We keep hearing the same thing from people who build sputtering and coating machines: they want one gauge per chamber that reads all the way from atmosphere down to about 5e-6 mbar. So let's do a combined Pirani and hot ionisation gauge with its own electronics, a small readout and a few settings people can change without opening it. It gives 0 to 10 V plus serial to the machine. Figure on 2,000 a year. It's a mid-priced instrument: it mustn't look or feel cheap, but buyers do compare quotes.

It clamps on a DN 25 ISO-KF port (40 mm flange, 15 degree taper, 26.2 mm recess 2.5 deep) and takes the customers' existing cable, a 15-pin D-sub with 4-40 posts, so ours is the male side. Supply is 24 V give or take 10 %, 20 W at most. Keep it within 75 x 65 x 170 mm and 550 g. The room is 5 to 40 C, the port can be at 70 C while it runs, and they bake at 130 C with the electronics taken off. Backfilling can reach 1.5 bar absolute. Somebody will lean on the top with 150 N, and somebody will vent the chamber with it switched on. Stray plasma and metal drift into the port, and nothing of ours may contaminate their coatings. Housing to IP30.

Electronics must be swappable without breaking vacuum, using one hand tool and 50 mm of headroom. We're an ordinary instrument maker: machining, sheet and wire work, welding and board assembly around us, and suppliers for castings, mouldings, extrusions, printed parts, glass sealing, rubber and finishing.

**Design reasoning**

**What the port and the people do to it**

1. **Loads.** I design for 2 bar absolute, so the tube sees 1 bar net either way. On a 26.4 mm end plate that is 0.1 MPa x 547 mm² = 55 N, which is little. The lean is what matters: 150 N at 153 mm height, about the neck's root at 6 mm, gives 22 Nm. I allow 0.6 of yield, 123 MPa for 304L bar ordered to 304's 205 MPa, as 304L alone guarantees only 170.

2. **Sensor below, electronics above, parting between them.** Electronics beside the sensor would leave 75 - 43 = 32 mm next to the sleeve that grips it. The two upright boards, with their parts between them, take 34.6 mm from outer face to outer face, so they stand above. A remote box on a cable also loses: at 5e-6 mbar the ion current is only about 130 µA x 4 per mbar x 5e-6 mbar = 2.6 nA (assumed sensitivity), so the amplifier sits directly on the sensor's pins.

**A tube that can be baked**

3. **All-welded 304L with glass feedthroughs.** An O-ring between sensor parts would save a weld, but it outgasses and ages at 130 C. Eight 1 mm Kovar pins pass through 3 mm glass beads on a 16 mm circle. The header's weld lip keeps the weld's heat away from the glass. The vacuum side has no plastic, glue or zinc.

4. **Neck 18 mm outside, 15 mm bore.** The lean gives 22,060 Nmm / 296 mm³ = 74 MPa at the root. The 4 mm fillet there raises it about 1.4 times, to 104 MPa; a 0.5 mm fillet would peak at an estimated 150, above my 123. The weld spigot is thinner, 16.95 mm outside: 150 N x 112 mm / 185 mm³ = 91 MPa. The 35 mm of free neck is also a heat barrier, 0.035 m / (15 W/mK x 78 mm²) = 30 K/W. With the port at 70 C and the unit at 40 C, 1 W comes up. A neck only 15 mm long would pass over twice that.

**Two gauges on one header**

5. **Flat electrodes.** A coiled grid round a thin collector reads lower pressures than we need and has to be wound. Flat sheet parts are cut and spot welded. The cathode stands 1.6 mm from the grid, and the grid 4.0 mm from the collector's plate. At 0.1 mbar an electron travels about 4 mm between collisions, so short gaps let the ion gauge take over from the Pirani early.

6. **A cathode that can meet air.** Hot tungsten burns out on venting, so the cathode is yttria-coated iridium, 0.1 mm. Heating is estimated at 0.55 V x 1.8 A = 1.0 W. A straight 9.6 mm wire growing 1 % would bow about 0.6 mm, perhaps toward the grid. A 1 mm vee in a plane parallel to the grid makes it grow sideways. The holders are molybdenum.

7. **Pirani behind a screen.** A tungsten filament shares the tube, with a 304L screen between it and the cathode. A Pt1000 presses through a silicone pad on the header's stud to correct for wall temperature.

8. **Baffle in the port.** A 0.2 mm spring-steel disc with 31 holes of 1.4 mm catches more than half of what flies straight in. It snaps in, so a coated one can be changed.

**Getting the unit off under vacuum**

9. **One set screw, no twisting.** Eight off-centre pins rule out turning the unit, so a bayonet would need an extra ring. Instead, an M5 screw bears on the upper 45 degree flank of a groove in the chamber. It draws the unit down on its stop and earths it. Its tip reaches 0.9 mm into the groove; two turns withdraw it 1.6 mm. The unit then lifts clear in 35 mm. The screw is slotted, as a hexagon socket would take a hex key besides the screwdriver for slotted cable screws.

10. **Guide first, contacts second.** A 2 mm pin in the sleeve enters a notch about 10 mm before home. The sensor's pins reach the socket only in the last 6 mm. The socket mouths are 1.6 mm, for 1 mm pins.

**A housing that is also the heat sink**

11. **Two shells from one extrusion.** Plastic would hold the heat in; a die-casting tool is much to carry at 2,000 a year; a folded box would need separate rails and bosses. One 6063 section, turned half round, makes both halves, with screw ports, board slots, rails and seven fins. Its outer surface is about 340 x 96 mm = 0.033 m². At 8 W/m²K, an estimated 4 W in normal running warms it 15 K.

12. **The load goes through metal.** A 4 mm 6061 chassis joins shells to sleeve. Chassis and sleeve stay bare, so the screws earth the anodised shells.

13. **Moulded wedge caps.** The top cap holds plug, display and lamp; a foil hides its screws. The bottom cap is deepest where the lock screw comes out, so the shells need no cut there. Three 2.4 mm holes in the rear shell reach two rotary switches and a button.

**Making**

- Flange, chamber, header, sleeve: turned. The sealing face, recess and baffle seat are cut in one chucking.
- Grid, collector, screen, baffle, chassis: laser-cut, bent where needed; each of one thickness, with webs in the thin sheet wider than the sheet.
- Pins, cathode holders, Pirani support: cut wire; bend radii over one diameter.
- Glass beads: loose preforms from drawn tube, fused by a supplier.
- Shells: extruded, mitre-sawn, drilled, anodised.
- Caps in PC-ABS, socket body in PPS: moulded, with draft and openings that need no slides.
- Foil, window and pads: die cut.
- Four FR4 boards: assembled and tested.
- Bought: filaments, platinum and nickel-chromium ribbon, contacts, connectors, display, lamp, temperature sensor, guide pin, screws.

**Assembly**

1. Fuse pins and beads into the header; leak test.
2. Braze the ribbon tab to the Pirani support and the support to its pin. Weld on screen, Pirani filament, cathode holders, cathode, grid and collector in a jig.
3. Weld flange to chamber, then the header into it. Bake, and snap in the baffle.
4. Press the guide pin into the sleeve; screw on the chassis.
5. Put sensor pad, socket board and contacts in the socket body, solder, and screw it over the sleeve's collar.
6. Screw the power board to the front shell and plug both in. Plug in the control board, slide the rear shell over it, and screw both shells to the chassis. Add the bottom cap.
7. Build up the top cap, plug in the two harnesses, screw it down and apply the foil.
8. Fit the unit on the sensor, lock and calibrate.

**Check against the brief**

The changes marked "before release" below are not yet in the model: it still has the 1 mm deep weld, the sharp step at the spigot's foot, the 1.5 mm well floor and the 2.9 mm wall behind the lock groove.

- Range, analogue output, serial, readout: to be tested.
- Port and plug: met, to the given sizes.
- Size: met, 67.6 x 57 x 154.3 mm including the posts and the lock screw's end.
- Mass: met by estimate, 430 to 470 g; to be weighed.
- Supply: designed for 20 to 28 V and 16 W at most, which is 0.8 A at 20 V; to be tested.
- Room temperature, and 70 C at the port: to be tested.
- Bake at 130 C, electronics taken off: to be tested, with a leak test after baking; until then the rating is 80 C.
- 1.5 bar absolute: met; even at 2 bar the header sees about 3 MPa.
- 150 N lean: missed on margin. The plain sections pass, and so does the neck's root fillet, at 104 of 123 MPa. The spigot's foot isn't shown to: its step to the neck is drawn sharp, and 91 MPa leaves room for a notch factor of only 123 / 91 = 1.35. Before release it needs a radius, with a chamfer on the chamber's bore to clear it, and a thicker wall if the peak worked out with that still tops 123. The 1 mm deep weld at the neck's upper end has no margin: 150 N x 107 mm / (π x 8.5² x 1 mm³) = 71 MPa in shear, where I allow 0.58 x 123 = 71. The chassis is close, at an estimated 154 of 165 MPa, and so is the top cap, at 32 of 33. Estimates that near the limit prove neither: both stresses must be worked out in detail, and the 4 mm plate or the 2 mm cap wall thickened if they come out too high. Before release the weld must go 1.5 mm deep, which lowers its 71 MPa to 47. Weld trials have to find the setting that gets there without the 1 mm spigot wall sinking into the bore. To be load tested.
- Venting while on: to be tested.
- Clean vacuum side: materials chosen for it; outgassing to be tested.
- Stray plasma and metal: to be tested.
- Swap: met, one screwdriver and 35 mm, if the customer's cable has thumbscrews; missed with slotted ones if the screwdriver is an ordinary straight one, as they face up and it is longer than the 50 mm above them. The manual therefore asks for an angled screwdriver, which turns the lock screw too; to be tried on the customers' cables, within the 50 mm.
- IP30: met as drawn, to be tested. The settings holes are 2.4 mm, and the 20 mm lock screw fills its 5.8 mm passage, with gaps under 2 mm beside it. A 16 mm screw would end about 2 mm inside the wall and let a 2.5 mm probe in.
- Cost: not costed.

Two more weak spots. A sideways pull on the cable's hood brings the top cap to its limit at an estimated 75 N, half of what a leaning hand may put there. That stays open: before release the cap must be stiffened round the plug, where the well's floor is 1.5 mm. A 2 Nm turn on the lock screw pushes with about 2 Nm / (0.25 x 5 mm) = 1.6 kN; the chamber's peak is then an estimated 181 MPa, above my allowance of 123 and below the 205 yield. The manual therefore limits the torque to 1.2 Nm, which gives 181 x 1.2 / 2 = 109 MPa; a plain screwdriver doesn't show it, so before release the chamber's 2.9 mm wall behind the groove must grow until 2 Nm, too, stays within 123.

design.py (build123d, millimetres) builds the pieces and their assembly, and ends with product, the parts list, where each made piece names the folder of its shop programs. Its other words: bodies: what moves as one, the first standing still; joins: how the copies of a body hold; joints: a tree, each at 0 in the pose drawn; after: joints that move first; holds_by: the pair that keeps a setting, or hand, or load; flexible: thin and springy; stops: copies that meet at the end of a range; order: each copy with the way it comes from, and how far; show: about six seconds of the product at work; stands: false if it is held, hung or bolted down; mounted: what a wall, door or bench holds; comes_out: pulls right out; part_of: the larger machine; yearly: how many are made in a year; spec: the ratings, loads, sizes and flows of such a product; unit: two parts of one bought reducer or screw; harnesses: wires and cables with their ends, holds and runs, cut to length. Part 1 of 2:

FILE: design.py
"""Hot-cathode ionisation and Pirani vacuum gauge: a welded sensor tube and a plug-on electronics unit."""
from math import cos, radians, sin, tan

from build123d import *


# Sensor tube
KF_D, KF_RIM, KF_TAPER, KF_RECESS_D, KF_RECESS = 40, 3, 15, 26.2, 2.5  # DN 25 ISO-KF, ISO 2861
NECK_D, NECK_FILLET, UNIT_Z, TOP_Z = 18, 4, 41, 153
NECK_BORE, SPIGOT_D, WELD_PLAY = 15, 17, 0.05
CHAMBER_D, CHAMBER_BORE, CHAMBER_H, CHAMBER_FLOOR = 29.95, 25.6, 26, 5
LIP_D, LIP_H = 28, 5.5  # the chamber's weld lip; the shoulder under it is the sensor's stop
LOCK_H, GROOVE_H, GROOVE_W, GROOVE_DEEP = 6.5, 6.2, 4, 1.1  # the lock screw bears on the groove's upper flank and draws the unit home
BELT_BORE, BELT_H = 22, 13  # floor and wall are thick under that screw
NOTCH_W, NOTCH_DEEP, NOTCH_L = 2.1, 0.9, 16  # guide notch
BAFFLE_D, BAFFLE_Z, BAFFLE_T, BAFFLE_HOLE = 14.5, 10, 0.2, 1.4
BAFFLE_RINGS = [(0, 1, 0), (2, 6, 0), (3.9, 12, 15), *[(5.8, 3, a) for a in range(30, 91, 20)]]  # radius, holes, start
LEGS, LEG_ROOT, LEG_W, LEG_L, LEG_R, LEG_ANGLE, LEG_RELIEF = 3, 5.3, 2, 6, 0.8, 75, 0.5  # the baffle's spring legs
LEDGE_BORE, LEDGE_H = 13.5, 2  # the baffle's seat
CATCH_Z, CATCH_W, CATCH_DEEP, CATCH_ANGLE = 4, 2.1, 0.6, 35  # groove for its legs, below the root of the neck
RIM_Z = UNIT_Z + CHAMBER_H

# Feedthrough and electrodes; depths run down from the header's vacuum face
HEADER_SEAT_D, HEADER_H, HEADER_T, HEADER_LIP_D = 26.4, 3.5, 2.5, 23.2
HEADER_D, STUD_D, STUD_H = 24.8, 4, 1.8  # the stud carries the header's temperature to the sensor pad
INDEX_Y, INDEX_D, INDEX_DEEP = 4.5, 2, 1  # a peg in the welding jigs lets the header in one way only
PINS, PIN_R, PIN_D, PIN_L, PIN_DEPTH, BEAD_D = 8, 8, 1, 17, 6, 3
PIN_START = 180 / PINS
PIN_NEAR, PIN_FAR = PIN_R * sin(radians(PIN_START)), PIN_R * cos(radians(PIN_START))
SET_DOWN, LAP_START = 0.02, 2.5  # a spot weld sinks in, and keeps away from the glass
SHEET_T, SHEET_R, PLATE_END = 0.3, 0.5, 15
GRID_W, GRID_SLOTS, GRID_PITCH, GRID_SLOT = 18, 8, 1.6, (1.2, 6)
COLLECTOR_W, WING_H, WING_L = 15, 2.8, 7.5
SCREEN_Y, SCREEN_W, SCREEN_END, FOOT_W, FOOT_L = -5.2, 16, 15.5, 8, 6
CATHODE_D, CATHODE_LEG, CATHODE_GAP, CATHODE_DEPTH, CATHODE_VEE = 0.1, 2.3, 1.6, 11, 1
HOLDER_D, HOLDER_ARM, HOLDER_ANGLE, WIRE_R = 0.8, 3.3, 55, 1.5
INTERLAYER = (0.1, 0.8, 3.5)  # platinum, which lets molybdenum weld to the pins
PIRANI_D, PIRANI_L, SUPPORT_LEG, SUPPORT_TAIL = 0.2, 11.5, 9, 3
TAB, TAB_DEPTH = (0.1, 0.8, 2.5), 13  # nickel-chromium, past the support's end: tungsten welds to it, and not to copper
LAP = PIN_D / 2 - SET_DOWN  # from a pin's axis to what is welded on it
GRID_Y = PIN_NEAR - LAP
CATHODE_Y = GRID_Y - SHEET_T - CATHODE_GAP - CATHODE_D / 2
SUPPORT_ARM, SUPPORT_Y = 2 * PIN_NEAR - LAP - PIN_D / 2, TAB[0] - SET_DOWN - PIN_FAR
HOLDER_L = CATHODE_DEPTH - LAP_START - (HOLDER_D + CATHODE_D) / 2 + SET_DOWN
HEADER_Z = RIM_Z - HEADER_H

# Shells
WIDTH = 67
SHELL_WALL, WALL, BOTTOM_WALL = 1.5, 2, 1.5  # of the shells, the top cap and the bottom cap
ROOT_BOW, TIP_BOW, CAP_BOW = (20, 24.5), (25, 28.5), (19.3, 24)  # half depth at the sides and in the middle
FINS, FIN_T, FIN_TIP_R, FIN_ROOT_R, SEAM = 7, 3, 0.5, 1, 0.3
FIN_PITCH = (WIDTH - FIN_T) / (FINS - 1)
TOP_H, TOP_SLOPE, BOTTOM_H, BOTTOM_SLOPE = 8.5, 6, 7.5, 4.5  # wedge caps: height in the middle, and angle
SHELL_Z = UNIT_Z + BOTTOM_H
SHELL_L = TOP_Z - TOP_H - SHELL_Z
PORT_X, PORT_Y, PORT_D, PORT_W, PORT_MOUTH, PORT_SEAT_D = 27.5, 12, 2.3, 6.4, 1.2, 8  # screw ports
SLOT_W, SLOT_DEEP, LAND_X, LAND_Y = 2, 2, 11, 19.2  # the control board's slots and the land for the thermal pad
RAIL_X, RAIL_Y, RAIL_W, PILOT_D, PILOT_DEEP = 21.2, 17.6, 4, 1.75, 5.4  # the power board is screwed flat onto two rails
TONGUE_X, TONGUE_W, TONGUE_L, TONGUE_PLAY, EDGE_W, EDGE_L = 31.4, 1.3, 1.6, 0.3, 4.2, 3.2
ACCESS_D = 2.4  # holes to the switches, under the 2.5 probe of IP30
DIALS, DIAL_R, MARK_D, MARK_DEEP = (10, 16), 2.2, 0.5, 0.5  # a mark for each position of the rotary switches

# Caps
DRAFT, CAP_CORNER = 1, 0.5
FOIL_INSET, FOIL_T, FOIL_PLAY = 2.3, 0.25, 0.2
WELL, WELL_DEEP, PLUG_Y = (43.5, 17), 3.5, -6.5
WINDOW, WINDOW_Y, LAMP_AT, LAMP_D, LAMP_HOLE = (17, 11), 11, (-18.5, 12), 3, 3.3
INNER_R, WELL_FLOOR, WELL_WALL, PANE, PANE_T = 0.5, 1.5, 1.8, (20, 14), 0.5
BOSS_D, SCREW_WELL_D, SCREW_HOLE_D, POST_HOLE_D, LOCK_NOTCH = 8.6, 6, 3.4, 3.2, 5.8
PILLARS, PILLAR_D, PILLAR_HOLE = [(-14.5, 8), (14.5, 8)], 4.6, 1.8

# D-sub 15 male, IEC 60807-3, with 4-40 UNC posts
PLUG_FLANGE, PLUG_MOUTH, PLUG_H, PLUG_BASE, POST_X = (39.1, 12.5), (25.25, 8.35), 5.9, 6, 16.65
PLUG_PITCH, PLUG_ROWS, PLUG_PIN_D = 2.77, 2.84, 1
POST_AF, POST_H, POST_STUD, POST_THREAD, POST_PITCH = 5, 4.8, 6, 2.84, 0.635

# Sleeve, socket and boards
SLEEVE_D, SLEEVE_BORE, SLEEVE_SCREW_R, SLEEVE_THREAD, SLEEVE_CLEAR = 43, 30, 18.5, 2.5, 2.7
SLEEVE_SCREW_ANGLE, SLEEVE_TAP, SLEEVE_DRILL, SLEEVE_CORE = 30, 7.5, 8.5, 2.05
COLLAR_D, COLLAR_BORE, COLLAR_H, COLLAR_PLAY = 30.5, 28.5, 5, 0.1  # it stops the sensor inside and centres the socket outside
LOCK_D, LOCK_L, LOCK_TIP, LOCK_PITCH, LOCK_TURN = 5, 20, 3.8, 0.8, 720  # long enough to fill its way through the bottom cap
GUIDE_D, GUIDE_L, GUIDE_PROUD, WAIST_W = 2, 6, 0.75, 3.5  # the guide pin is pressed flush with the floor of a waist
CHASSIS_T, CHASSIS_HOLE, EAR_W, EAR_R, WASHER_D, WASHER_T = 4, 2.9, 7.2, 3, 6, 0.5
SOCKET_H, SOCKET_FLOOR, TOWER_D, TOWER_BORE, CONTACT_D, CONTACT_HOLE = 7, 2.5, 4.6, 2.05, 2, 2.2
SOCKET_RECESS, MOUTH_D = 1.3, 1.6
CUP_D, CUP_BORE, CUP_HOLE, CUP_LIP = 8.5, 6.4, 4.6, 0.8  # keeps the sensor pad captive
BOARD_T, BOARD_HOLE, SOCKET_BOARD, DISPLAY_BOARD = 1.6, 2.5, (47, 34.4), (44, 29)
CARD_H, CONTROL_W, POWER_W = 56.2, 63, 48  # the power board passes between the screw ports
RAIL_SCREWS = [(-RAIL_X, 53), (-RAIL_X, 4), (RAIL_X, 24)]  # the first earths the cable's screen, the last is beside the pad
PITCH, COLUMNS, STRIP_H, STRIP_ROW, LEAD, LEAD_HOLE, TAIL = 2.54, 8, 8.5, 4.04, 0.64, 1, 3  # 2 x 8 pin strips
STRIP_GAP = 0.5  # the power board's plug stops short of its socket, so that the front shell seats on the chassis
PAD, PAD_T, PAD_X, PAD_Y = (7.5, 32), 2, 15, 24  # both pads are drawn free, and squeezed by a fifth or more
COMPENSATOR_D, SENSOR_PAD_D, SENSOR_PAD_GAP = 3.5, 6, 1.5
LCD, LCD_PINS_Y = (21, 13, 8.5), 6
SWITCHES = [(-FIN_PITCH / 2, 41), (FIN_PITCH / 2, 41), (FIN_PITCH / 2, 16)]  # threshold, calibration, atmosphere
SIGNALS = ["GND", "OUT", "COMMON", "LAMP", "SDA", "SCL", "TXD", "RXD"]
SLEEVE_Z, SLEEVE_H, CHASSIS_Z = UNIT_Z + BOTTOM_WALL, CHAMBER_H - BOTTOM_WALL - CHASSIS_T, RIM_Z - CHASSIS_T
STOP_H, WAIST_D = RIM_Z - LIP_H - SLEEVE_Z, SLEEVE_BORE + 2 * (GUIDE_L - GUIDE_PROUD)
COMPENSATOR_Z = HEADER_Z + HEADER_T + STUD_H + SENSOR_PAD_GAP
CUP_FLOOR = COMPENSATOR_Z - PAD_T - RIM_Z
SOCKET_TOP = RIM_Z + SOCKET_H + BOARD_T
CARD_Y, CARD_Z = PORT_Y + (PORT_W + SLOT_W + BOARD_T) / 2, SOCKET_TOP + STRIP_H
POWER_Z = CARD_Z + STRIP_GAP
STRIP_YS = (BOARD_T + PITCH - RAIL_Y, CARD_Y - BOARD_T - PITCH)
PLUG_Z = TOP_Z - WELL_DEEP - WELL_FLOOR
DISPLAY_TOP = PLUG_Z - PLUG_BASE

UP, DOWN = (Align.CENTER, Align.CENTER, Align.MIN), (Align.CENTER, Align.CENTER, Align.MAX)
ABOVE, BELOW = (Align.CENTER, Align.MIN), (Align.CENTER, Align.MAX)
SIDES = (-1, 1)
PORTS = [(i * PORT_X, j * PORT_Y) for i in SIDES for j in SIDES]
CAP_SEATS = [(x, y, WALL - TOP_H + x * tan(radians(TOP_SLOPE))) for x, y in PORTS]  # under the heads of the top cap's screws
PLUG_PINS = [((k - (n - 1) / 2) * PLUG_PITCH, row * PLUG_ROWS / 2) for n, row in ((8, -1), (7, 1)) for k in range(n)]


def on_circle(radius, count, start=0):
    return [(radius * cos(a), radius * sin(a)) for a in (radians(start + 360 * k / count) for k in range(count))]


PIN_PLACES = on_circle(PIN_R, PINS, PIN_START)
SLEEVE_SCREWS, SOCKET_SCREWS = [at for s in SIDES for at in on_circle(SLEEVE_SCREW_R, 2, s * SLEEVE_SCREW_ANGLE)], on_circle(SLEEVE_SCREW_R, 2)
BOTTOM_SCREWS = SLEEVE_SCREWS[:2]  # seen from below
DIAL_MARKS = [(x + u, z + v) for (x, z), count in zip(SWITCHES, DIALS)
              for u, v in (*on_circle(DIAL_R, count, 90), (0, DIAL_R + 2 * MARK_D))]  # zero has a second mark


# ---------------------------------------------------------------- sensor

def make_flange():
    neck, spigot, top = NECK_D / 2, (SPIGOT_D - WELD_PLAY) / 2, UNIT_Z + CHAMBER_FLOOR
    root = (neck, KF_RIM + (KF_D / 2 - neck) * tan(radians(KF_TAPER)))
    with BuildPart() as flange:
        with BuildSketch(Plane.XZ) as half:
            Polygon((0, 0), (KF_D / 2, 0), (KF_D / 2, KF_RIM), root, (neck, UNIT_Z), (spigot, UNIT_Z), (spigot, top), (0, top), align=None)
            fillet(half.vertices().sort_by_distance(root)[0], NECK_FILLET)
            chamfer(half.vertices().sort_by_distance((KF_D / 2, 0))[0], 0.2)
        revolve(axis=Axis.Z)
        Hole(LEDGE_BORE / 2)
        Cylinder(NECK_BORE / 2, BAFFLE_Z, align=UP, mode=Mode.SUBTRACT)
        with Locations((0, 0, BAFFLE_Z + LEDGE_H)):
            Cylinder(NECK_BORE / 2, top, align=UP, mode=Mode.SUBTRACT)
        with BuildSketch(Plane.XZ):
            with Locations(((NECK_BORE + CATCH_DEEP) / 2, CATCH_Z)):
                Trapezoid(CATCH_W, CATCH_DEEP, CATCH_ANGLE, rotation=-90)
        revolve(axis=Axis.Z, mode=Mode.SUBTRACT)
        Cylinder(KF_RECESS_D / 2, KF_RECESS, align=UP, mode=Mode.SUBTRACT)  # takes the centring ring
    return flange.part


def make_chamber():
    r = CHAMBER_D / 2
    with BuildPart() as chamber:
        Cylinder(r, CHAMBER_H - LIP_H, align=UP)
        chamfer(chamber.edges().filter_by(GeomType.CIRCLE), 0.2)
        Cylinder(LIP_D / 2, CHAMBER_H, align=UP)
        with BuildSketch(Plane.XZ):  # lock groove with 45 degree flanks
            with Locations((r - GROOVE_DEEP / 2, GROOVE_H)):
                Trapezoid(GROOVE_W + 2 * GROOVE_DEEP, GROOVE_DEEP, 45, rotation=90)
        revolve(axis=Axis.Z, mode=Mode.SUBTRACT)
        with Locations((0, 0, CHAMBER_H)):
            Cylinder(HEADER_SEAT_D / 2, HEADER_H - HEADER_T, align=DOWN, mode=Mode.SUBTRACT)
            Cylinder(CHAMBER_BORE / 2, CHAMBER_H - BELT_H, align=DOWN, mode=Mode.SUBTRACT)
            Cylinder(BELT_BORE / 2, CHAMBER_H - CHAMBER_FLOOR, align=DOWN, mode=Mode.SUBTRACT)
            Hole(SPIGOT_D / 2)
        with BuildSketch(Plane.XZ.offset(-r)):  # guide notch
            with Locations((0, CHAMBER_H)):
                SlotOverall(2 * NOTCH_L, NOTCH_W, rotation=90)
        extrude(amount=NOTCH_DEEP, mode=Mode.SUBTRACT)
    return chamber.part


def make_header():
    """The weld fuses its lip right through; below that it stands clear of the chamber, so no gas is trapped."""
    with BuildPart() as header:
        Cylinder(HEADER_D / 2, HEADER_T, align=UP)
        chamfer(header.edges().sort_by(Axis.Z)[0], 0.2)
        with Locations((0, 0, HEADER_T)):  # the lip keeps the weld's heat from the glass
            Cylinder((HEADER_SEAT_D - WELD_PLAY) / 2, HEADER_H - HEADER_T, align=UP)
            Cylinder(HEADER_LIP_D / 2, HEADER_H, align=UP, mode=Mode.SUBTRACT)
            Cylinder(STUD_D / 2, STUD_H, align=UP)
            with Locations((0, INDEX_Y)):
                Hole(INDEX_D / 2, INDEX_DEEP)
        with Locations(*PIN_PLACES):
            Hole(BEAD_D / 2)
    return header.part


def make_bead():
    """As fused; it goes in as a loose, taller preform."""
    with BuildPart() as bead:
        Cylinder(BEAD_D / 2, HEADER_T, align=UP)
        Hole(PIN_D / 2)
    return bead.part


def rod(d, length, edge=0):
    with BuildPart() as wire:
        Cylinder(d / 2, length, align=UP)
        if edge:
            chamfer(wire.edges().filter_by(GeomType.CIRCLE), edge)
    return wire.part


def make_pin():
    return rod(PIN_D, PIN_L, 0.2)


def bent_wire(d, radius, *corners):
    with BuildPart() as wire:
        with BuildLine():
            FilletPolyline(*corners, radius=radius)
        with BuildSketch(Plane(corners[0], z_dir=Vector(corners[1]) - corners[0])):
            Circle(d / 2)
        sweep()
    return wire.part


def make_cathode_holder():
    return bent_wire(HOLDER_D, WIRE_R, (0, 0, 0), (0, 0, -HOLDER_L), (HOLDER_ARM, 0, -HOLDER_L))


def ribbon(size):
    with BuildPart() as strip:
        Box(*size, align=(Align.MIN, Align.CENTER, Align.MAX))
    return strip.part


def make_pirani_support():
    """Runs down one pin, and ends in line with the next."""
    return bent_wire(PIN_D, WIRE_R, (0, 0, 0), (0, 0, -SUPPORT_LEG), (SUPPORT_ARM, 0, -SUPPORT_LEG), (SUPPORT_ARM, 0, -SUPPORT_LEG - SUPPORT_TAIL))


def make_cathode():
    """A shallow vee of wire, which grows along the grid and not toward it; its legs lie along the holders."""
    half = PIN_FAR - (PIN_NEAR + CATHODE_Y) / tan(radians(HOLDER_ANGLE))
    x, y = half + CATHODE_LEG * cos(radians(HOLDER_ANGLE)), -CATHODE_LEG * sin(radians(HOLDER_ANGLE))
    return bent_wire(CATHODE_D, 0.5, (-x, y, 0), (-half, 0, 0), (0, 0, -CATHODE_VEE), (half, 0, 0), (x, y, 0))


def make_anode_grid():
    """Lies in x, y, with the header's face at y = 0; its two legs lap the anode pins."""
    with BuildPart() as grid:
        with BuildSketch():
            with Locations((0, -LAP_START)):
                Rectangle(GRID_W, PLATE_END - LAP_START, align=BELOW)
            Rectangle(GRID_W - 6, PIN_DEPTH + 1, align=BELOW, mode=Mode.SUBTRACT)
            with Locations((0, -CATHODE_DEPTH)), GridLocations(GRID_PITCH, 0, GRID_SLOTS, 1):
                Rectangle(*GRID_SLOT, mode=Mode.SUBTRACT)
        extrude(amount=SHEET_T)
    return grid.part


def make_collector():
    """A shallow channel whose wings reach round the ion room; its tab laps the collector pins."""
    with BuildPart() as collector:
        with BuildSketch(Plane.XZ.offset(PLATE_END)):
            RectangleRounded(COLLECTOR_W, 2 * WING_H, SHEET_R + SHEET_T, align=ABOVE)
            with Locations((0, SHEET_T)):
                RectangleRounded(COLLECTOR_W - 2 * SHEET_T, 2 * WING_H, SHEET_R, align=ABOVE, mode=Mode.SUBTRACT)
            Rectangle(COLLECTOR_W, WING_H, align=ABOVE, mode=Mode.INTERSECT)
        extrude(amount=-WING_L)
        with BuildSketch():
            with Locations((0, -LAP_START)):
                Rectangle(FOOT_W, PLATE_END - LAP_START, align=BELOW)
        extrude(amount=SHEET_T)
    return collector.part


def make_screen():
    """Stands between cathode and Pirani; its foot lies on the header, at y = 0."""
    with BuildPart() as screen:
        with BuildSketch(Plane.YZ) as angle:
            Polygon((0, 0), (0, FOOT_L), (-SHEET_T, FOOT_L), (-SHEET_T, SHEET_T), (-SCREEN_END, SHEET_T), (-SCREEN_END, 0), align=None)
            fillet(angle.vertices().sort_by_distance((-SHEET_T, SHEET_T))[0], SHEET_R)
            fillet(angle.vertices().sort_by_distance((0, 0))[0], SHEET_R + SHEET_T)
        extrude(amount=FOOT_W / 2, both=True)
        with BuildSketch():
            with Locations((0, -LAP_START)):
                Rectangle(SCREEN_W, SCREEN_END - LAP_START, align=BELOW)
        extrude(amount=SHEET_T)
    return screen.part


def make_baffle():
    """A pierced disc, snapped into the neck: its legs press on the groove's lower flank, and so hold it against the ledge."""
    with BuildPart() as leg:
        with BuildSketch(Plane.XZ):
            with BuildLine():
                bend = JernArc((LEG_ROOT, BAFFLE_T / 2), (1, 0), LEG_R + BAFFLE_T / 2, LEG_ANGLE)
                PolarLine(bend @ 1, LEG_L, LEG_ANGLE)
            trace(line_width=BAFFLE_T)
        extrude(amount=LEG_W / 2, both=True)
    with BuildPart() as baffle:
        with BuildSketch():
            add(baffle_disc())
        extrude(amount=BAFFLE_T)
        with PolarLocations(0, LEGS):
            add(leg.part)
    return baffle.part


def baffle_disc():
    with BuildSketch(mode=Mode.PRIVATE) as disc:
        Circle(BAFFLE_D / 2)
        with Locations(*[at for ring in BAFFLE_RINGS for at in on_circle(*ring)]):
            Circle(BAFFLE_HOLE / 2, mode=Mode.SUBTRACT)
        with PolarLocations(LEG_ROOT - BAFFLE_T, LEGS):
            Rectangle(LEG_L, LEG_W + 2 * LEG_RELIEF, align=(Align.MIN, Align.CENTER), mode=Mode.SUBTRACT)
            Rectangle(BAFFLE_T, LEG_W, align=(Align.MIN, Align.CENTER))
    return disc.sketch


# ---------------------------------------------------------------- housing

def barrel(bow, inset=0, corner=0):
    """The housing's outline: flat sides, bowed front and back."""
    x, side, middle = WIDTH / 2, *bow
    with BuildSketch(mode=Mode.PRIVATE) as outline:
        with BuildLine():
            for s in SIDES:
                ThreePointArc((s * x, s * side), (0, s * middle), (-s * x, s * side))
                Line((s * x, -s * side), (s * x, s * side))
        make_face()
        if inset:
            offset(amount=-inset, kind=Kind.INTERSECTION)
        if corner:
            fillet(outline.vertices(), corner)
    return outline.sketch


def shell_section():
    """The extruded section of both shells, with its fins toward +y."""
    inner, flank = WIDTH / 2 - SHELL_WALL, PORT_Y + PORT_W / 2 + SLOT_W
    with BuildSketch() as gaps:
        with GridLocations(FIN_PITCH, 0, FINS - 1, 1):
            Rectangle(FIN_PITCH - FIN_T, WIDTH, align=ABOVE)
        add(barrel(ROOT_BOW), mode=Mode.SUBTRACT)
        fillet(gaps.vertices(), FIN_ROOT_R)
    with BuildSketch() as room:
        add(barrel(ROOT_BOW, SHELL_WALL))
        Rectangle(2 * (inner - SLOT_DEEP), WIDTH, mode=Mode.INTERSECT)
        with Locations((LAND_X, LAND_Y)):
            Rectangle(RAIL_X - LAND_X, WIDTH, align=Align.MIN, mode=Mode.SUBTRACT)
        with Locations((0, RAIL_Y)), GridLocations(2 * RAIL_X, 0, 2, 1):
            Rectangle(RAIL_W, WIDTH, align=ABOVE, mode=Mode.SUBTRACT)
        Rectangle(2 * inner, 2 * flank)
        with GridLocations(WIDTH, 2 * PORT_Y, 2, 2):
            SlotCenterToCenter(WIDTH - 2 * PORT_X, PORT_W, mode=Mode.SUBTRACT)
        with GridLocations(WIDTH, 0, 2, 1):
            Rectangle(2 * EDGE_W, 2 * EDGE_L, mode=Mode.SUBTRACT)
        fillet([v for v in room.vertices() if abs(abs(v.X) - PORT_X) > 0.1], 0.4)
    with BuildSketch() as section:
        add(barrel(TIP_BOW))
        add(gaps.sketch, mode=Mode.SUBTRACT)
        tips = barrel(TIP_BOW).wire()
        fillet([v for v in section.vertices() if v.Y > 0 and tips.distance_to(v) < 0.01], FIN_TIP_R)
        add(room.sketch, mode=Mode.SUBTRACT)
        Rectangle(2 * WIDTH, WIDTH, align=BELOW, mode=Mode.SUBTRACT)
        chamfer([v for v in section.vertices().group_by(Axis.Y)[0] if abs(v.X) > inner], SEAM)
        with Locations((TONGUE_X, 0)):
            RectangleRounded(TONGUE_W, 2 * TONGUE_L, 0.4)
        with Locations((-TONGUE_X, 0)):
            RectangleRounded(TONGUE_W + TONGUE_PLAY, 2 * (TONGUE_L + TONGUE_PLAY), 0.4, mode=Mode.SUBTRACT)
        with Locations((0, PORT_Y)):
            Rectangle(2 * PORT_X, PORT_MOUTH, mode=Mode.SUBTRACT)
        with Locations(*PORTS):
            Circle(PORT_D / 2, mode=Mode.SUBTRACT)
    return section.sketch


def shell(turn):
    """A length of the section, turned about z, with both ends cut to the caps' slopes."""
    section = shell_section()
    with BuildPart() as length:
        with BuildSketch(Plane.XY.offset(-BOTTOM_H)):
            add(section, rotation=turn)
        extrude(amount=TOP_Z - UNIT_Z)
        split(bisect_by=Plane.XY.rotated((0, BOTTOM_SLOPE, 0)), keep=Keep.TOP)
        split(bisect_by=Plane(Location((0, 0, SHELL_L), (0, -TOP_SLOPE, 0))), keep=Keep.BOTTOM)
        with Locations((0, 0, RIM_Z - SHELL_Z)), Locations(*PORTS):  # the ports are cut back, to seat on the chassis
            Cylinder(PORT_SEAT_D / 2, CHAMBER_H, align=DOWN, mode=Mode.SUBTRACT)
    return length.part


def make_front_shell():
    blank = shell(180)
    with BuildPart() as front:
        add(blank)
        with Locations(Plane((0, -RAIL_Y, POWER_Z - SHELL_Z), x_dir=(-1, 0, 0), z_dir=(0, 1, 0))), Locations(*RAIL_SCREWS):
            Hole(PILOT_D / 2, PILOT_DEEP)
    return front.part


def make_rear_shell():
    blank = shell(0)
    with BuildPart() as rear:
        add(blank)
        with Locations(Location((0, ROOT_BOW[1], CARD_Z - SHELL_Z), (90, 0, 0))):
            with Locations(*SWITCHES):
                Cylinder(ACCESS_D / 2, 2 * SHELL_WALL, align=UP, mode=Mode.SUBTRACT)
            with Locations(*DIAL_MARKS):
                Cylinder(MARK_D / 2, MARK_DEEP, align=UP, mode=Mode.SUBTRACT)
    return rear.part


def cap_rim(height, slope):
    """The slanted plane on which a cap meets the shells; the cap's closed face is z = 0."""
    return Plane(Location((0, 0, -height), (0, -slope, 0)))


def cap(height, slope, wall, bosses=()):
    """A wedge-shaped tray, open toward -z."""
    deep = height + WIDTH / 2 * tan(radians(slope)) + 0.5
    outer, inner = barrel(CAP_BOW, corner=CAP_CORNER), barrel(CAP_BOW, wall)
    with BuildPart() as tray:
        with BuildSketch(Plane.XY.offset(-deep)):
            add(outer)
        extrude(amount=deep, taper=DRAFT)
        with BuildSketch(Plane.XY.offset(-deep)) as room:
            add(inner)
            if bosses:
                with Locations(*bosses):
                    Circle(BOSS_D / 2, mode=Mode.SUBTRACT)
            fillet(room.vertices(), 2 * INNER_R)
        extrude(amount=deep - wall, taper=DRAFT, mode=Mode.SUBTRACT)
        fillet(tray.edges().group_by(Axis.Z)[-2], INNER_R)
        split(bisect_by=cap_rim(height, slope), keep=Keep.TOP)
    return tray.part


def plug_outline(grow):
    """The D of the plug's mouth, wide side toward -y, grown all round."""
    with BuildSketch(mode=Mode.PRIVATE) as d:
        Trapezoid(PLUG_MOUTH[0] + 1, PLUG_MOUTH[1], 80)
        fillet(d.vertices(), 2.6)
        if grow:
            offset(amount=grow)
    return d.sketch


def make_top_cap():
    tray, seat, cutout = cap(TOP_H, TOP_SLOPE, WALL, PORTS), barrel(CAP_BOW, FOIL_INSET, CAP_CORNER), plug_outline(0.7)
    under, pillar = WELL_DEEP + WELL_FLOOR, TOP_Z - DISPLAY_TOP - WALL
    with BuildPart() as top:
        add(tray)
        with Locations(*CAP_SEATS):  # sunk under the foil
            Cone(SCREW_WELL_D / 2, SCREW_WELL_D / 2 + 2 * TOP_H * tan(radians(DRAFT)), 2 * TOP_H, align=UP, mode=Mode.SUBTRACT)
            Hole(SCREW_HOLE_D / 2)
        with BuildSketch(Plane((0, PLUG_Y, -WALL), x_dir=(1, 0, 0), z_dir=(0, 0, -1))):  # well for the plug
            RectangleRounded(WELL[0] + 2 * WELL_WALL, WELL[1] + 2 * WELL_WALL, WALL)
        extrude(amount=under - WALL, taper=DRAFT)
        with BuildSketch(Plane((0, PLUG_Y, 0), x_dir=(1, 0, 0), z_dir=(0, 0, -1))):
            RectangleRounded(*WELL, CAP_CORNER)
        extrude(amount=WELL_DEEP, taper=DRAFT, mode=Mode.SUBTRACT)
        with BuildSketch(Pos(0, PLUG_Y)):
            add(cutout)
            with GridLocations(2 * POST_X, 0, 2, 1):
                Circle(POST_HOLE_D / 2)
        extrude(amount=-under, mode=Mode.SUBTRACT)
        extrude(seat, amount=FOIL_T, dir=(0, 0, -1), mode=Mode.SUBTRACT)
        with Locations((0, WINDOW_Y)):
            Box(PANE[0] + 2 * FOIL_PLAY, PANE[1] + 2 * FOIL_PLAY, FOIL_T + PANE_T, align=DOWN, mode=Mode.SUBTRACT)
            Box(*WINDOW, WALL, align=DOWN, mode=Mode.SUBTRACT)
        with Locations(LAMP_AT):
            Hole(LAMP_HOLE / 2, WALL)
        with Locations((0, 0, -WALL - pillar)), Locations(*PILLARS):  # they carry the display board
            Cone(PILLAR_D / 2, PILLAR_D / 2 + pillar * tan(radians(DRAFT)), pillar, align=UP)
            Cone(PILLAR_HOLE / 2, PILLAR_HOLE / 2 - pillar * tan(radians(DRAFT / 2)), pillar - 1, align=UP, mode=Mode.SUBTRACT)
    return top.part


def lock_notch():
    """The lock screw's way through the bottom cap, open toward the rim"""
    with BuildPart(mode=Mode.PRIVATE) as notch:
        with BuildSketch(Plane.YZ.offset(-WIDTH / 2)):
            with Locations((0, -2 * LOCK_H)):
                SlotCenterToCenter(2 * LOCK_H, LOCK_NOTCH, rotation=90)
        extrude(amount=2 * BOTTOM_WALL, both=True)
    return notch.part


def make_bottom_cap():
    tray, notch = cap(BOTTOM_H - SEAM, BOTTOM_SLOPE, BOTTOM_WALL), lock_notch()  # a cover only: it stops short of the shells
    with BuildPart() as bottom:
        add(tray)
        Hole(SLEEVE_BORE / 2 + 0.5)
        with Locations(*BOTTOM_SCREWS):
            Hole(SLEEVE_CLEAR / 2)
        add(notch, mode=Mode.SUBTRACT)
    return bottom.part


def make_foil():
    outline = barrel(CAP_BOW, FOIL_INSET + FOIL_PLAY, CAP_CORNER)
    with BuildPart() as foil:
        with BuildSketch():
            add(outline)
            with Locations((0, PLUG_Y)):
                RectangleRounded(*WELL, CAP_CORNER, mode=Mode.SUBTRACT)
            with Locations((0, WINDOW_Y)):
                RectangleRounded(*WINDOW, CAP_CORNER, mode=Mode.SUBTRACT)
            with Locations(LAMP_AT):
                Circle(LAMP_HOLE / 2, mode=Mode.SUBTRACT)
        extrude(amount=FOIL_T)
    return foil.part


def plate(size, thickness, corner):
    with BuildPart() as flat:
        with BuildSketch():
            RectangleRounded(*size, corner)
        extrude(amount=thickness)
    return flat.part


def make_window():
    return plate(PANE, PANE_T, CAP_CORNER)


def make_thermal_pad():
    return plate(PAD, PAD_T, 1)


def make_sensor_pad():
    return rod(SENSOR_PAD_D, PAD_T)


def make_sleeve():
    with BuildPart() as sleeve:
        Cylinder(SLEEVE_D / 2, SLEEVE_H, align=UP)
        with Locations((0, 0, SLEEVE_H / 2)):
            Cylinder(SLEEVE_D, WAIST_W, mode=Mode.SUBTRACT)
            Cylinder(WAIST_D / 2, WAIST_W)
        Cylinder(COLLAR_D / 2, SLEEVE_H + COLLAR_H, align=UP)
        Hole(COLLAR_BORE / 2)
        Cylinder(SLEEVE_BORE / 2, STOP_H, align=UP, mode=Mode.SUBTRACT)
        chamfer(sleeve.edges().filter_by(GeomType.CIRCLE).group_by(Axis.Z)[0], 0.5)
        for face, places in ((Plane.XY.rotated((180, 0, 0)), BOTTOM_SCREWS), (Plane.XY.offset(SLEEVE_H), SLEEVE_SCREWS + SOCKET_SCREWS)):
            with Locations(face), Locations(*places):
                CounterBoreHole(SLEEVE_CORE / 2, SLEEVE_THREAD / 2, SLEEVE_TAP, SLEEVE_DRILL)
        with Locations(Plane((0, 0, LOCK_H - BOTTOM_WALL), z_dir=(-1, 0, 0))):
            Cylinder(LOCK_D / 2, SLEEVE_D, align=UP, mode=Mode.SUBTRACT)
        with Locations(Plane((0, 0, SLEEVE_H / 2), z_dir=(0, 1, 0))):
            Cylinder(GUIDE_D / 2, SLEEVE_D, align=UP, mode=Mode.SUBTRACT)
    return sleeve.part


def make_chassis():
    """Carries the shells on the sleeve, and earths them through its screws."""
    with BuildPart() as chassis:
        with BuildSketch() as outline:
            Circle(SLEEVE_D / 2)
            Rectangle(WIDTH - 2 * EDGE_W - 1, 2 * PORT_Y)
            with GridLocations(0, 2 * PORT_Y, 1, 2):
                SlotCenterToCenter(2 * PORT_X, EAR_W)
            fillet([v for v in outline.vertices() if abs(abs(v.X) - PORT_X) > 0.1], EAR_R)
            Circle(COLLAR_D / 2 + 0.15, mode=Mode.SUBTRACT)
            with Locations(*PORTS):
                Circle(SCREW_HOLE_D / 2, mode=Mode.SUBTRACT)
            with Locations(*SLEEVE_SCREWS, *SOCKET_SCREWS):
                Circle(CHASSIS_HOLE / 2, mode=Mode.SUBTRACT)
        extrude(amount=CHASSIS_T)
    return chassis.part


def make_socket_body():
    """Its recess fits the sleeve's collar, and its towers hold the contacts in line while they are soldered."""
    rise = SOCKET_H - SOCKET_FLOOR
    lean = rise * tan(radians(DRAFT))
    with BuildPart() as socket:
        with BuildSketch():
            Circle(SLEEVE_D / 2)
            for s in SIDES:  # room for the chassis screws
                with PolarLocations(SLEEVE_SCREW_R + WASHER_D / 2, 2, s * SLEEVE_SCREW_ANGLE):
                    SlotCenterToCenter(WASHER_D, WASHER_D + 0.8, mode=Mode.SUBTRACT)
        extrude(amount=SOCKET_FLOOR)
        Cylinder((COLLAR_D + COLLAR_PLAY) / 2, SOCKET_RECESS, align=UP, mode=Mode.SUBTRACT)
        with Locations((0, 0, SOCKET_FLOOR)):
            Cylinder(CUP_D / 2, SOCKET_FLOOR - CUP_FLOOR + CUP_LIP, align=DOWN)
            CounterBoreHole(CUP_HOLE / 2, CUP_BORE / 2, SOCKET_FLOOR - CUP_FLOOR)
        with Locations((0, 0, SOCKET_FLOOR)):
            with Locations(*PIN_PLACES):  # a tower round each contact
                Cone(TOWER_D / 2 + lean, TOWER_D / 2, rise, align=UP)
                Cylinder(TOWER_BORE / 2, rise, align=UP, mode=Mode.SUBTRACT)
            with Locations(*SOCKET_SCREWS):
                Cone(SLEEVE_CLEAR + lean, SLEEVE_CLEAR, rise, align=UP)
        roots = socket.edges().filter_by(GeomType.CIRCLE).filter_by(lambda e: abs(e.radius - TOWER_D / 2 - lean) < 0.01)
        fillet(roots, INNER_R)
        with Locations(*SOCKET_SCREWS):
            Cone(SLEEVE_CLEAR / 2, SLEEVE_CLEAR / 2 + lean, SOCKET_H, align=UP, mode=Mode.SUBTRACT)
        with Locations(Location((0, 0, SOCKET_RECESS), (180, 0, 0))), Locations(*PIN_PLACES):  # funnels lead the pins in
            CounterSinkHole(MOUTH_D / 2, MOUTH_D / 2 + 0.4, SOCKET_FLOOR, 90)
    return socket.part


# ---------------------------------------------------------------- boards

def make_socket_board():
    with BuildPart() as board:
        with BuildSketch():
            RectangleRounded(*SOCKET_BOARD, 1)
            with Locations(*PIN_PLACES):
                Circle(CONTACT_HOLE / 2, mode=Mode.SUBTRACT)
            with Locations(*SOCKET_SCREWS):
                Circle(SLEEVE_CLEAR / 2, mode=Mode.SUBTRACT)
            with Locations(*[(0, y) for y in STRIP_YS]), GridLocations(PITCH, PITCH, COLUMNS, 2):
                Circle(LEAD_HOLE / 2, mode=Mode.SUBTRACT)
            with GridLocations(PITCH, 0, 2, 1):
                Circle(LEAD_HOLE / 2, mode=Mode.SUBTRACT)
        extrude(amount=BOARD_T)
    return board.part


def card(width):
    """An upright board: it stands on its edge y = 0."""
    with BuildPart() as board:
        with BuildSketch():
            RectangleRounded(width, CARD_H, 1, align=ABOVE)
            with Locations((0, STRIP_ROW + PITCH / 2)), GridLocations(PITCH, PITCH, COLUMNS, 2):
                Circle(LEAD_HOLE / 2, mode=Mode.SUBTRACT)
        extrude(amount=BOARD_T)
    return board.part


def make_power_board():
    blank = card(POWER_W)
    with BuildPart() as board:
        add(blank)
        with Locations(*RAIL_SCREWS):
            Hole(BOARD_HOLE / 2)
    return board.part


def make_control_board():
    return card(CONTROL_W)


def make_display_board():
    with BuildPart() as board:
        with BuildSketch():
            RectangleRounded(*DISPLAY_BOARD, 1)
            with Locations((0, PLUG_Y)):
                with Locations(*PLUG_PINS):
                    Circle(LEAD_HOLE / 2, mode=Mode.SUBTRACT)
                with GridLocations(2 * POST_X, 0, 2, 1):
                    Circle(POST_HOLE_D / 2, mode=Mode.SUBTRACT)
            for at, count in (((0, LCD_PINS_Y), 4), (LAMP_AT, 2)):
                with Locations(at), GridLocations(PITCH, 0, count, 1):
                    Circle(LEAD_HOLE / 2, mode=Mode.SUBTRACT)
            with Locations(*PILLARS):
                Circle(BOARD_HOLE / 2, mode=Mode.SUBTRACT)
        extrude(amount=BOARD_T)
    return board.part


# ---------------------------------------------------------------- bought parts
# Those on a board have its top at z = 0. Display, compensator and contacts have assumed sizes, the rest standard ones.

def make_plug_shell():
    outer, mouth = plug_outline(0.4), plug_outline(0)
    with BuildPart() as plug:
        with BuildSketch():
            RectangleRounded(*PLUG_FLANGE, 1)
        extrude(amount=PLUG_BASE)
        with BuildSketch(Plane.XY.offset(PLUG_BASE)):
            add(outer)
            add(mouth, mode=Mode.SUBTRACT)
        extrude(amount=PLUG_H)
        extrude(mouth, amount=PLUG_BASE, dir=(0, 0, 1), mode=Mode.SUBTRACT)
        with GridLocations(2 * POST_X, 0, 2, 1):
            Cylinder(POST_HOLE_D / 2 - 0.05, TAIL, align=DOWN)  # earth pegs, soldered in the board
            with Locations((0, 0, PLUG_BASE)):
                Hole(POST_THREAD / 2, PLUG_BASE - 0.5)
    return plug.part


def make_plug_insert():
    mouth = plug_outline(0)
    with BuildPart() as insert:
        extrude(mouth, amount=PLUG_BASE, dir=(0, 0, 1))
        with Locations(*PLUG_PINS):
            Hole(PLUG_PIN_D / 2)
    return insert.part


def make_plug_pins():
    with BuildPart() as pins:
        with Locations(*PLUG_PINS):
            Cylinder(PLUG_PIN_D / 2, PLUG_BASE + PLUG_H - 0.7, align=UP)
            Cylinder(0.4, TAIL, align=DOWN)
        chamfer(pins.edges().group_by(Axis.Z)[-1], 0.3)
    return pins.part


def make_post():
    with BuildPart() as post:
        with BuildSketch():
            RegularPolygon(POST_AF / 2, 6, major_radius=False, rotation=30)
            Circle(POST_AF * 0.56, mode=Mode.INTERSECT)
        extrude(amount=POST_H)
        Cylinder(POST_THREAD / 2, POST_STUD, align=DOWN)
        with Locations((0, 0, POST_H)):
            Hole(POST_THREAD / 2, POST_H - 0.8)
    return post.part


def make_display():
    with BuildPart() as display:
        with Locations((0, WINDOW_Y - LCD_PINS_Y)):
            Box(*LCD, align=UP)
        with GridLocations(PITCH, 0, 4, 1):
            Box(LEAD, LEAD, TAIL, align=DOWN)
    return display.part


def two_leaded(d, height):
    """A round part on a spacer, with two leads."""
    with BuildPart() as part:
        Cylinder(d / 2, height, align=UP)
        Cylinder(2, height / 2, align=UP)
        with GridLocations(PITCH, 0, 2, 1):
            Box(0.5, 0.5, TAIL, align=DOWN)
    return part.part


def make_contact():
    length = SOCKET_H - SOCKET_FLOOR + BOARD_T - 0.2
    with BuildPart() as contact:
        Cylinder(CONTACT_D / 2, length, align=DOWN)
        Cylinder(CONTACT_D / 2 + 0.3, 0.4, align=UP)
        Cylinder(MOUTH_D / 2, length, align=DOWN, mode=Mode.SUBTRACT)
        with BuildSketch():  # four spring fingers press on the pin, and follow it 0.2 to any side
            Circle(PIN_D / 2 + 0.1)
            Circle(PIN_D / 2 - 0.02, mode=Mode.SUBTRACT)
            with PolarLocations(0, 2, angular_range=180):
                Rectangle(MOUTH_D, 0.2, mode=Mode.SUBTRACT)
        extrude(amount=2 - length)
    return contact.part


def make_socket_strip():
    with BuildPart() as strip:
        Box(COLUMNS * PITCH, 2 * PITCH, STRIP_H, align=UP)
        with GridLocations(PITCH, PITCH, COLUMNS, 2):
            Box(LEAD, LEAD, TAIL, align=DOWN)
            with Locations((0, 0, STRIP_H)):  # its springs press on the pins
                Box(LEAD - 0.04, LEAD, 6.5, align=DOWN, mode=Mode.SUBTRACT)
    return strip.part


def make_pin_strip():
    """Angled: the pins leave the board's edge toward -y."""
    with BuildPart() as strip:
        Box(COLUMNS * PITCH, PITCH, 2 * PITCH, align=(Align.CENTER, Align.MIN, Align.MIN))
        for row in range(2):
            y, z = STRIP_ROW + row * PITCH + LEAD / 2, (row + 0.5) * PITCH + LEAD / 2
            with Locations((0, y, z)), GridLocations(PITCH, 0, COLUMNS, 1):
                Box(LEAD, LEAD, z + TAIL, align=(Align.CENTER, Align.MAX, Align.MAX))
                Box(LEAD, y + 6, LEAD, align=(Align.CENTER, Align.MAX, Align.MAX))
    return strip.part


def pan_screw(d, length, head_d, head_h, point=0):
    with BuildPart() as screw:
        Cylinder(head_d / 2, head_h, align=UP)
        fillet(screw.edges().sort_by(Axis.Z)[-1], head_h / 2)
        Cylinder(d / 2, length - point, align=DOWN)
        if point:
            with Locations((0, 0, -length)):
                Cone(d / 10, d / 2, point, align=UP)
        with Locations((0, 0, head_h)), PolarLocations(0, 2, angular_range=180):
            Box(d, d / 5, head_h / 2, align=DOWN, mode=Mode.SUBTRACT)
    return screw.part


def make_washer():
    with BuildPart() as washer:
        Cylinder(WASHER_D / 2, WASHER_T, align=UP)
        Hole(SLEEVE_CLEAR / 2)
    return washer.part


def make_guide_pin():
    """Its plain half guides."""
    shank = rod(GUIDE_D, GUIDE_L, 0.2)
    with BuildPart() as pin:
        add(shank)
        with Locations((0, 0, GUIDE_L / 2)):
            Cylinder(GUIDE_D / 2 + 0.04, GUIDE_L / 2 - 0.2, align=UP)
    return pin.part


def make_lock_screw():
    with BuildPart() as screw:
        Cylinder(LOCK_D / 2, LOCK_L, align=DOWN)
        chamfer(screw.edges().sort_by(Axis.Z)[0], 0.6)
        Box(2 * LOCK_D, 0.8, 1.4, align=DOWN, mode=Mode.SUBTRACT)  # slot
    return screw.part

# ---------------------------------------------------------------- assembly

LOCK_GAP = LOCK_H - GROOVE_H + (LOCK_TIP - GROOVE_W) / 2  # from the screw's tip to the groove's floor
LOCK_AT = (GROOVE_DEEP - LOCK_GAP - CHAMBER_D / 2 - LOCK_L, 0, UNIT_Z + LOCK_H)
TOP_PLACE, BOTTOM_PLACE = Pos(0, 0, TOP_Z), Location((0, 0, UNIT_Z), (180, 0, 0))
CONTROL_PLACE = Location((0, CARD_Y, CARD_Z), (90, 0, 0))
POWER_PLACE = Rot(0, 0, 180) * Location((0, RAIL_Y, POWER_Z), (90, 0, 0))

if __name__ == "__main__":
    bead, pin, holder, contact, post = make_bead(), make_pin(), make_cathode_holder(), make_contact(), make_post()
    interlayer, socket_strip, pin_strip = ribbon(INTERLAYER), make_socket_strip(), make_pin_strip()
    cap_screw, board_screw, rail_screw = pan_screw(2.9, 13, 5.5, 2.4, 2.3), pan_screw(2.2, 8, 4.2, 1.8, 1.8), pan_screw(2.2, 6.5, 4.2, 1.8, 1.8)
    sleeve_screw, socket_screw, washer = pan_screw(2.5, 8, 5, 2.1), pan_screw(2.5, 20, 5, 2.1), make_washer()
    sleeve_seats = [Pos(x, y, RIM_Z) for x, y in SLEEVE_SCREWS] + [BOTTOM_PLACE * Pos(at) for at in BOTTOM_SCREWS]
    socket_seats = [Pos(x, y, SOCKET_TOP) for x, y in SOCKET_SCREWS]
    holder_places = [Location((s * PIN_FAR, -PIN_NEAR, HEADER_Z - LAP_START), (0, 0, 90 + s * (90 - HOLDER_ANGLE))) for s in SIDES]
    assembly = Compound(children=[
        Location() * make_flange(),  # Flange-1
        Pos(0, 0, UNIT_Z) * make_chamber(),  # Chamber-1
        Pos(0, 0, HEADER_Z) * make_header(),  # Header-1
        *[Pos(x, y, HEADER_Z) * bead for x, y in PIN_PLACES],  # Glass bead
        *[Pos(x, y, HEADER_Z - PIN_DEPTH) * pin for x, y in PIN_PLACES],  # Pin
        Location((0, PIN_FAR - LAP, HEADER_Z), (90, 0, 0)) * make_collector(),  # Ion collector-1
        Location((0, GRID_Y, HEADER_Z), (90, 0, 0)) * make_anode_grid(),  # Anode grid-1
        Location((0, SCREEN_Y, HEADER_Z), (90, 180, 0)) * make_screen(),  # Screen-1
        *[place * Pos(LAP, 0, 0) * interlayer for place in holder_places],  # Interlayer
        *[place * Pos(LAP + INTERLAYER[0] - SET_DOWN + HOLDER_D / 2, 0, 0) * holder for place in holder_places],  # Cathode holder
        Pos(0, CATHODE_Y, HEADER_Z - CATHODE_DEPTH) * make_cathode(),  # Cathode-1
        Location((SUPPORT_ARM - PIN_NEAR, SUPPORT_Y, HEADER_Z - LAP_START), (0, 0, 180)) * make_pirani_support(),  # Pirani support-1
        Location((-PIN_NEAR, SUPPORT_Y - LAP, HEADER_Z - TAB_DEPTH), (0, 0, -90)) * ribbon(TAB),  # Pirani tab-1
        Pos(-PIN_NEAR, -PIN_FAR - LAP - PIRANI_D / 2, HEADER_Z - TAB_DEPTH - TAB[2]) * rod(PIRANI_D, PIRANI_L),  # Pirani filament-1
        Location((0, 0, BAFFLE_Z), (180, 0, 0)) * make_baffle(),  # Baffle-1
        BOTTOM_PLACE * make_bottom_cap(),  # Bottom cap-1
        Pos(0, 0, SLEEVE_Z) * make_sleeve(),  # Sleeve-1
        Location((0, SLEEVE_BORE / 2 - GUIDE_PROUD, SLEEVE_Z + SLEEVE_H / 2), (-90, 0, 0)) * make_guide_pin(),  # Guide pin-1
        Location(LOCK_AT, (0, -90, 0)) * make_lock_screw(),  # Lock screw-1
        Pos(0, 0, CHASSIS_Z) * make_chassis(),  # Chassis-1
        *[seat * washer for seat in sleeve_seats + socket_seats],  # Wave washer
        *[seat * Pos(0, 0, WASHER_T) * sleeve_screw for seat in sleeve_seats],  # Sleeve screw
        Pos(0, 0, RIM_Z) * make_socket_body(),  # Socket body-1
        Pos(0, 0, SOCKET_TOP - BOARD_T) * make_socket_board(),  # Socket board-1
        *[Pos(x, y, SOCKET_TOP) * contact for x, y in PIN_PLACES],  # Contact
        Location((0, 0, SOCKET_TOP - BOARD_T), (180, 0, 0)) * two_leaded(COMPENSATOR_D, RIM_Z + SOCKET_H - COMPENSATOR_Z),  # Compensator-1
        Pos(0, 0, COMPENSATOR_Z - PAD_T) * make_sensor_pad(),  # Sensor pad-1
        *[Pos(0, y, SOCKET_TOP) * socket_strip for y in STRIP_YS],  # Socket strip
        *[seat * Pos(0, 0, WASHER_T) * socket_screw for seat in socket_seats],  # Socket screw
        POWER_PLACE * make_power_board(),  # Power board-1
        CONTROL_PLACE * make_control_board(),  # Control board-1
        *[place * Pos(0, 0, BOARD_T) * pin_strip for place in (POWER_PLACE, CONTROL_PLACE)],  # Pin strip
        POWER_PLACE * Pos(PAD_X, PAD_Y, -PAD_T) * make_thermal_pad(),  # Thermal pad-1
        *[POWER_PLACE * Pos(x, y, BOARD_T) * rail_screw for x, y in RAIL_SCREWS],  # Rail screw
        Pos(0, 0, SHELL_Z) * make_front_shell(),  # Front shell-1
        Pos(0, 0, SHELL_Z) * make_rear_shell(),  # Rear shell-1
        *[Location((x, y, CHASSIS_Z), (180, 0, 0)) * cap_screw for x, y in PORTS],  # Cap screw
        TOP_PLACE * make_top_cap(),  # Top cap-1
        *[TOP_PLACE * Pos(at) * cap_screw for at in CAP_SEATS],  # Cap screw
        Pos(0, 0, DISPLAY_TOP - BOARD_T) * make_display_board(),  # Display board-1
        Pos(0, PLUG_Y, DISPLAY_TOP) * make_plug_shell(),  # Plug shell-1
        Pos(0, PLUG_Y, DISPLAY_TOP) * make_plug_insert(),  # Plug insert-1
        Pos(0, PLUG_Y, DISPLAY_TOP) * make_plug_pins(),  # Plug pins-1
        *[Pos(s * POST_X, PLUG_Y, TOP_Z - WELL_DEEP) * post for s in SIDES],  # Post
        Pos(0, LCD_PINS_Y, DISPLAY_TOP) * make_display(),  # Display-1
        Pos(*LAMP_AT, DISPLAY_TOP) * two_leaded(LAMP_D, TOP_Z - DISPLAY_TOP),  # Emission LED-1
        *[Location((x, y, DISPLAY_TOP - BOARD_T), (180, 0, 0)) * board_screw for x, y in PILLARS],  # Board screw
        Pos(0, WINDOW_Y, TOP_Z - FOIL_T - PANE_T) * make_window(),  # Window-1
        Pos(0, 0, TOP_Z - FOIL_T) * make_foil(),  # Cover foil-1
    ])


def copies(name, last, first=1):
    return [f"{name}-{k}" for k in range(first, last + 1)]


def put(names, way, travel):
    return {"put": [names] if isinstance(names, str) else names, "from": way, "travel": travel}


def thread(male, x, start, end):
    return {"male": male, "d": POST_THREAD, "pitch": POST_PITCH, "from": [x, 0, start], "to": [x, 0, end]}


OVER, UNDER, FRONT, REAR, LEFT = [0, 0, 1], [0, 0, -1], [0, -1, 0], [0, 1, 0], [-1, 0, 0]
BLUE, SILVER, STEEL = "#2c3452 plastic", "#dfe3e4 anodised aluminium", "stainless steel"
PLUG = "D-sub 15 male, straight board plug with 4-40 bushes"

product = {
    "name": "Hot-cathode ionisation and Pirani vacuum gauge",
    "yearly": 2000,
    "pieces": {
        "Flange": {"folder": "flange", "material": "stainless steel 304L", "finish": STEEL},
        "Chamber": {"folder": "chamber", "material": "stainless steel 304L", "finish": STEEL},
        "Header": {"folder": "header", "material": "stainless steel 304L", "finish": STEEL},
        "Glass bead": {"folder": "glass_bead", "material": "borosilicate glass 3.3", "finish": "clear"},
        "Pin": {"folder": "pin", "material": "nickel alloy Kovar", "finish": "nickel"},
        "Ion collector": {"folder": "ion_collector", "material": "stainless steel 304L", "finish": STEEL},
        "Anode grid": {"folder": "anode_grid", "material": "stainless steel 304L", "finish": STEEL},
        "Screen": {"folder": "screen", "material": "stainless steel 304L", "finish": STEEL},
        "Cathode holder": {"folder": "cathode_holder", "material": "molybdenum", "finish": "molybdenum"},
        "Pirani support": {"folder": "pirani_support", "material": "copper OFHC", "finish": "copper"},
        "Baffle": {"folder": "baffle", "material": "stainless spring steel 301", "finish": STEEL, "flexible": True},
        "Front shell": {"folder": "front_shell", "material": "aluminium 6063-T6", "finish": SILVER},
        "Rear shell": {"folder": "rear_shell", "material": "aluminium 6063-T6", "finish": SILVER},
        "Top cap": {"folder": "top_cap", "material": "PC-ABS V0", "finish": BLUE},
        "Bottom cap": {"folder": "bottom_cap", "material": "PC-ABS V0", "finish": BLUE},
        "Cover foil": {"folder": "cover_foil", "material": "PET", "finish": BLUE},
        "Window": {"folder": "window", "material": "PC", "finish": "#6f6a6f tinted plastic"},
        "Sleeve": {"folder": "sleeve", "material": "aluminium 6061-T6", "finish": "aluminium",
                   "threads": [{"male": False, "d": LOCK_D, "pitch": LOCK_PITCH, "from": [-SLEEVE_D / 2, 0, LOCK_H - BOTTOM_WALL],
                                "to": [-SLEEVE_BORE / 2, 0, LOCK_H - BOTTOM_WALL]}]},
        "Chassis": {"folder": "chassis", "material": "aluminium 6061-T6", "finish": "aluminium"},
        "Socket body": {"folder": "socket_body", "material": "PPS-GF40", "finish": "black plastic"},
        "Thermal pad": {"folder": "thermal_pad", "material": "silicone", "finish": "grey rubber"},
        "Sensor pad": {"folder": "sensor_pad", "material": "silicone", "finish": "grey rubber"},  # of the same filled sheet
        "Socket board": {"folder": "socket_board", "material": "FR4", "finish": "green"},
        "Power board": {"folder": "power_board", "material": "FR4", "finish": "green"},
        "Control board": {"folder": "control_board", "material": "FR4", "finish": "green"},
        "Display board": {"folder": "display_board", "material": "FR4", "finish": "green"},
        "Cathode": {"bought": "yttria-coated iridium filament 0.1 x 14, 0.55 V 1.8 A", "material": "iridium metal", "finish": "white"},
        "Interlayer": {"bought": "platinum ribbon 0.1 x 0.8 x 3.5", "material": "platinum metal", "finish": "silver"},
        "Pirani tab": {"bought": "nickel-chromium ribbon 0.1 x 0.8 x 2.5", "material": "nichrome", "finish": "nickel"},
        "Pirani filament": {"bought": "tungsten filament 0.2 x 11.5, a coil of 10 um wire between legs of 2.5, 100 ohm",
                            "material": "tungsten", "finish": "tungsten", "grams": 0.002},
        "Contact": {"bought": "spring receptacle for 1 mm pins, 8 A", "material": "beryllium copper", "finish": "gold", "grams": 0.08, "flexible": True},
        "Compensator": {"bought": "Pt1000 temperature sensor 3.5 x 4.7, two leads", "material": "ceramic", "finish": "white", "grams": 0.3},
        "Socket strip": {"bought": "board-to-board socket, 16 contacts at 2.54, 3 A 250 V", "finish": "black plastic", "grams": 0.7},
        "Pin strip": {"bought": "board-to-board angled plug, 16 pins at 2.54, 3 A 250 V", "finish": "black plastic", "grams": 1.3},
        "Plug shell": {"bought": PLUG, "material": "steel", "finish": "nickel", "grams": 6,
                       "threads": [thread(False, s * POST_X, PLUG_BASE, 0.5) for s in SIDES]},
        "Plug insert": {"bought": PLUG, "material": "PBT-GF30", "finish": "#e4dcc4 plastic", "grams": 1.5},
        "Plug pins": {"bought": PLUG, "material": "brass", "finish": "gold", "grams": 1.3},
        "Post": {"bought": "D-sub jack screw 4-40 UNC, hexagon 5 x 4.8, with locking patch", "material": "brass", "finish": "nickel", "grams": 1,
                 "threads": [thread(True, 0, 0, -POST_STUD)]},
        "Display": {"bought": "graphic LCD module 32 x 16 with backlight, I2C, 3.3 V 15 mA", "finish": "#77706f plastic", "grams": 3},
        "Emission LED": {"bought": "flat-top LED 3 mm, green in a milky lens, 2 V 4 mA, on a spacer", "finish": "#d8dcd8 plastic", "grams": 0.2},
        "Guide pin": {"bought": "half-length grooved dowel DIN 1472 2 x 6", "material": "stainless steel 303", "finish": STEEL, "grams": 0.15},
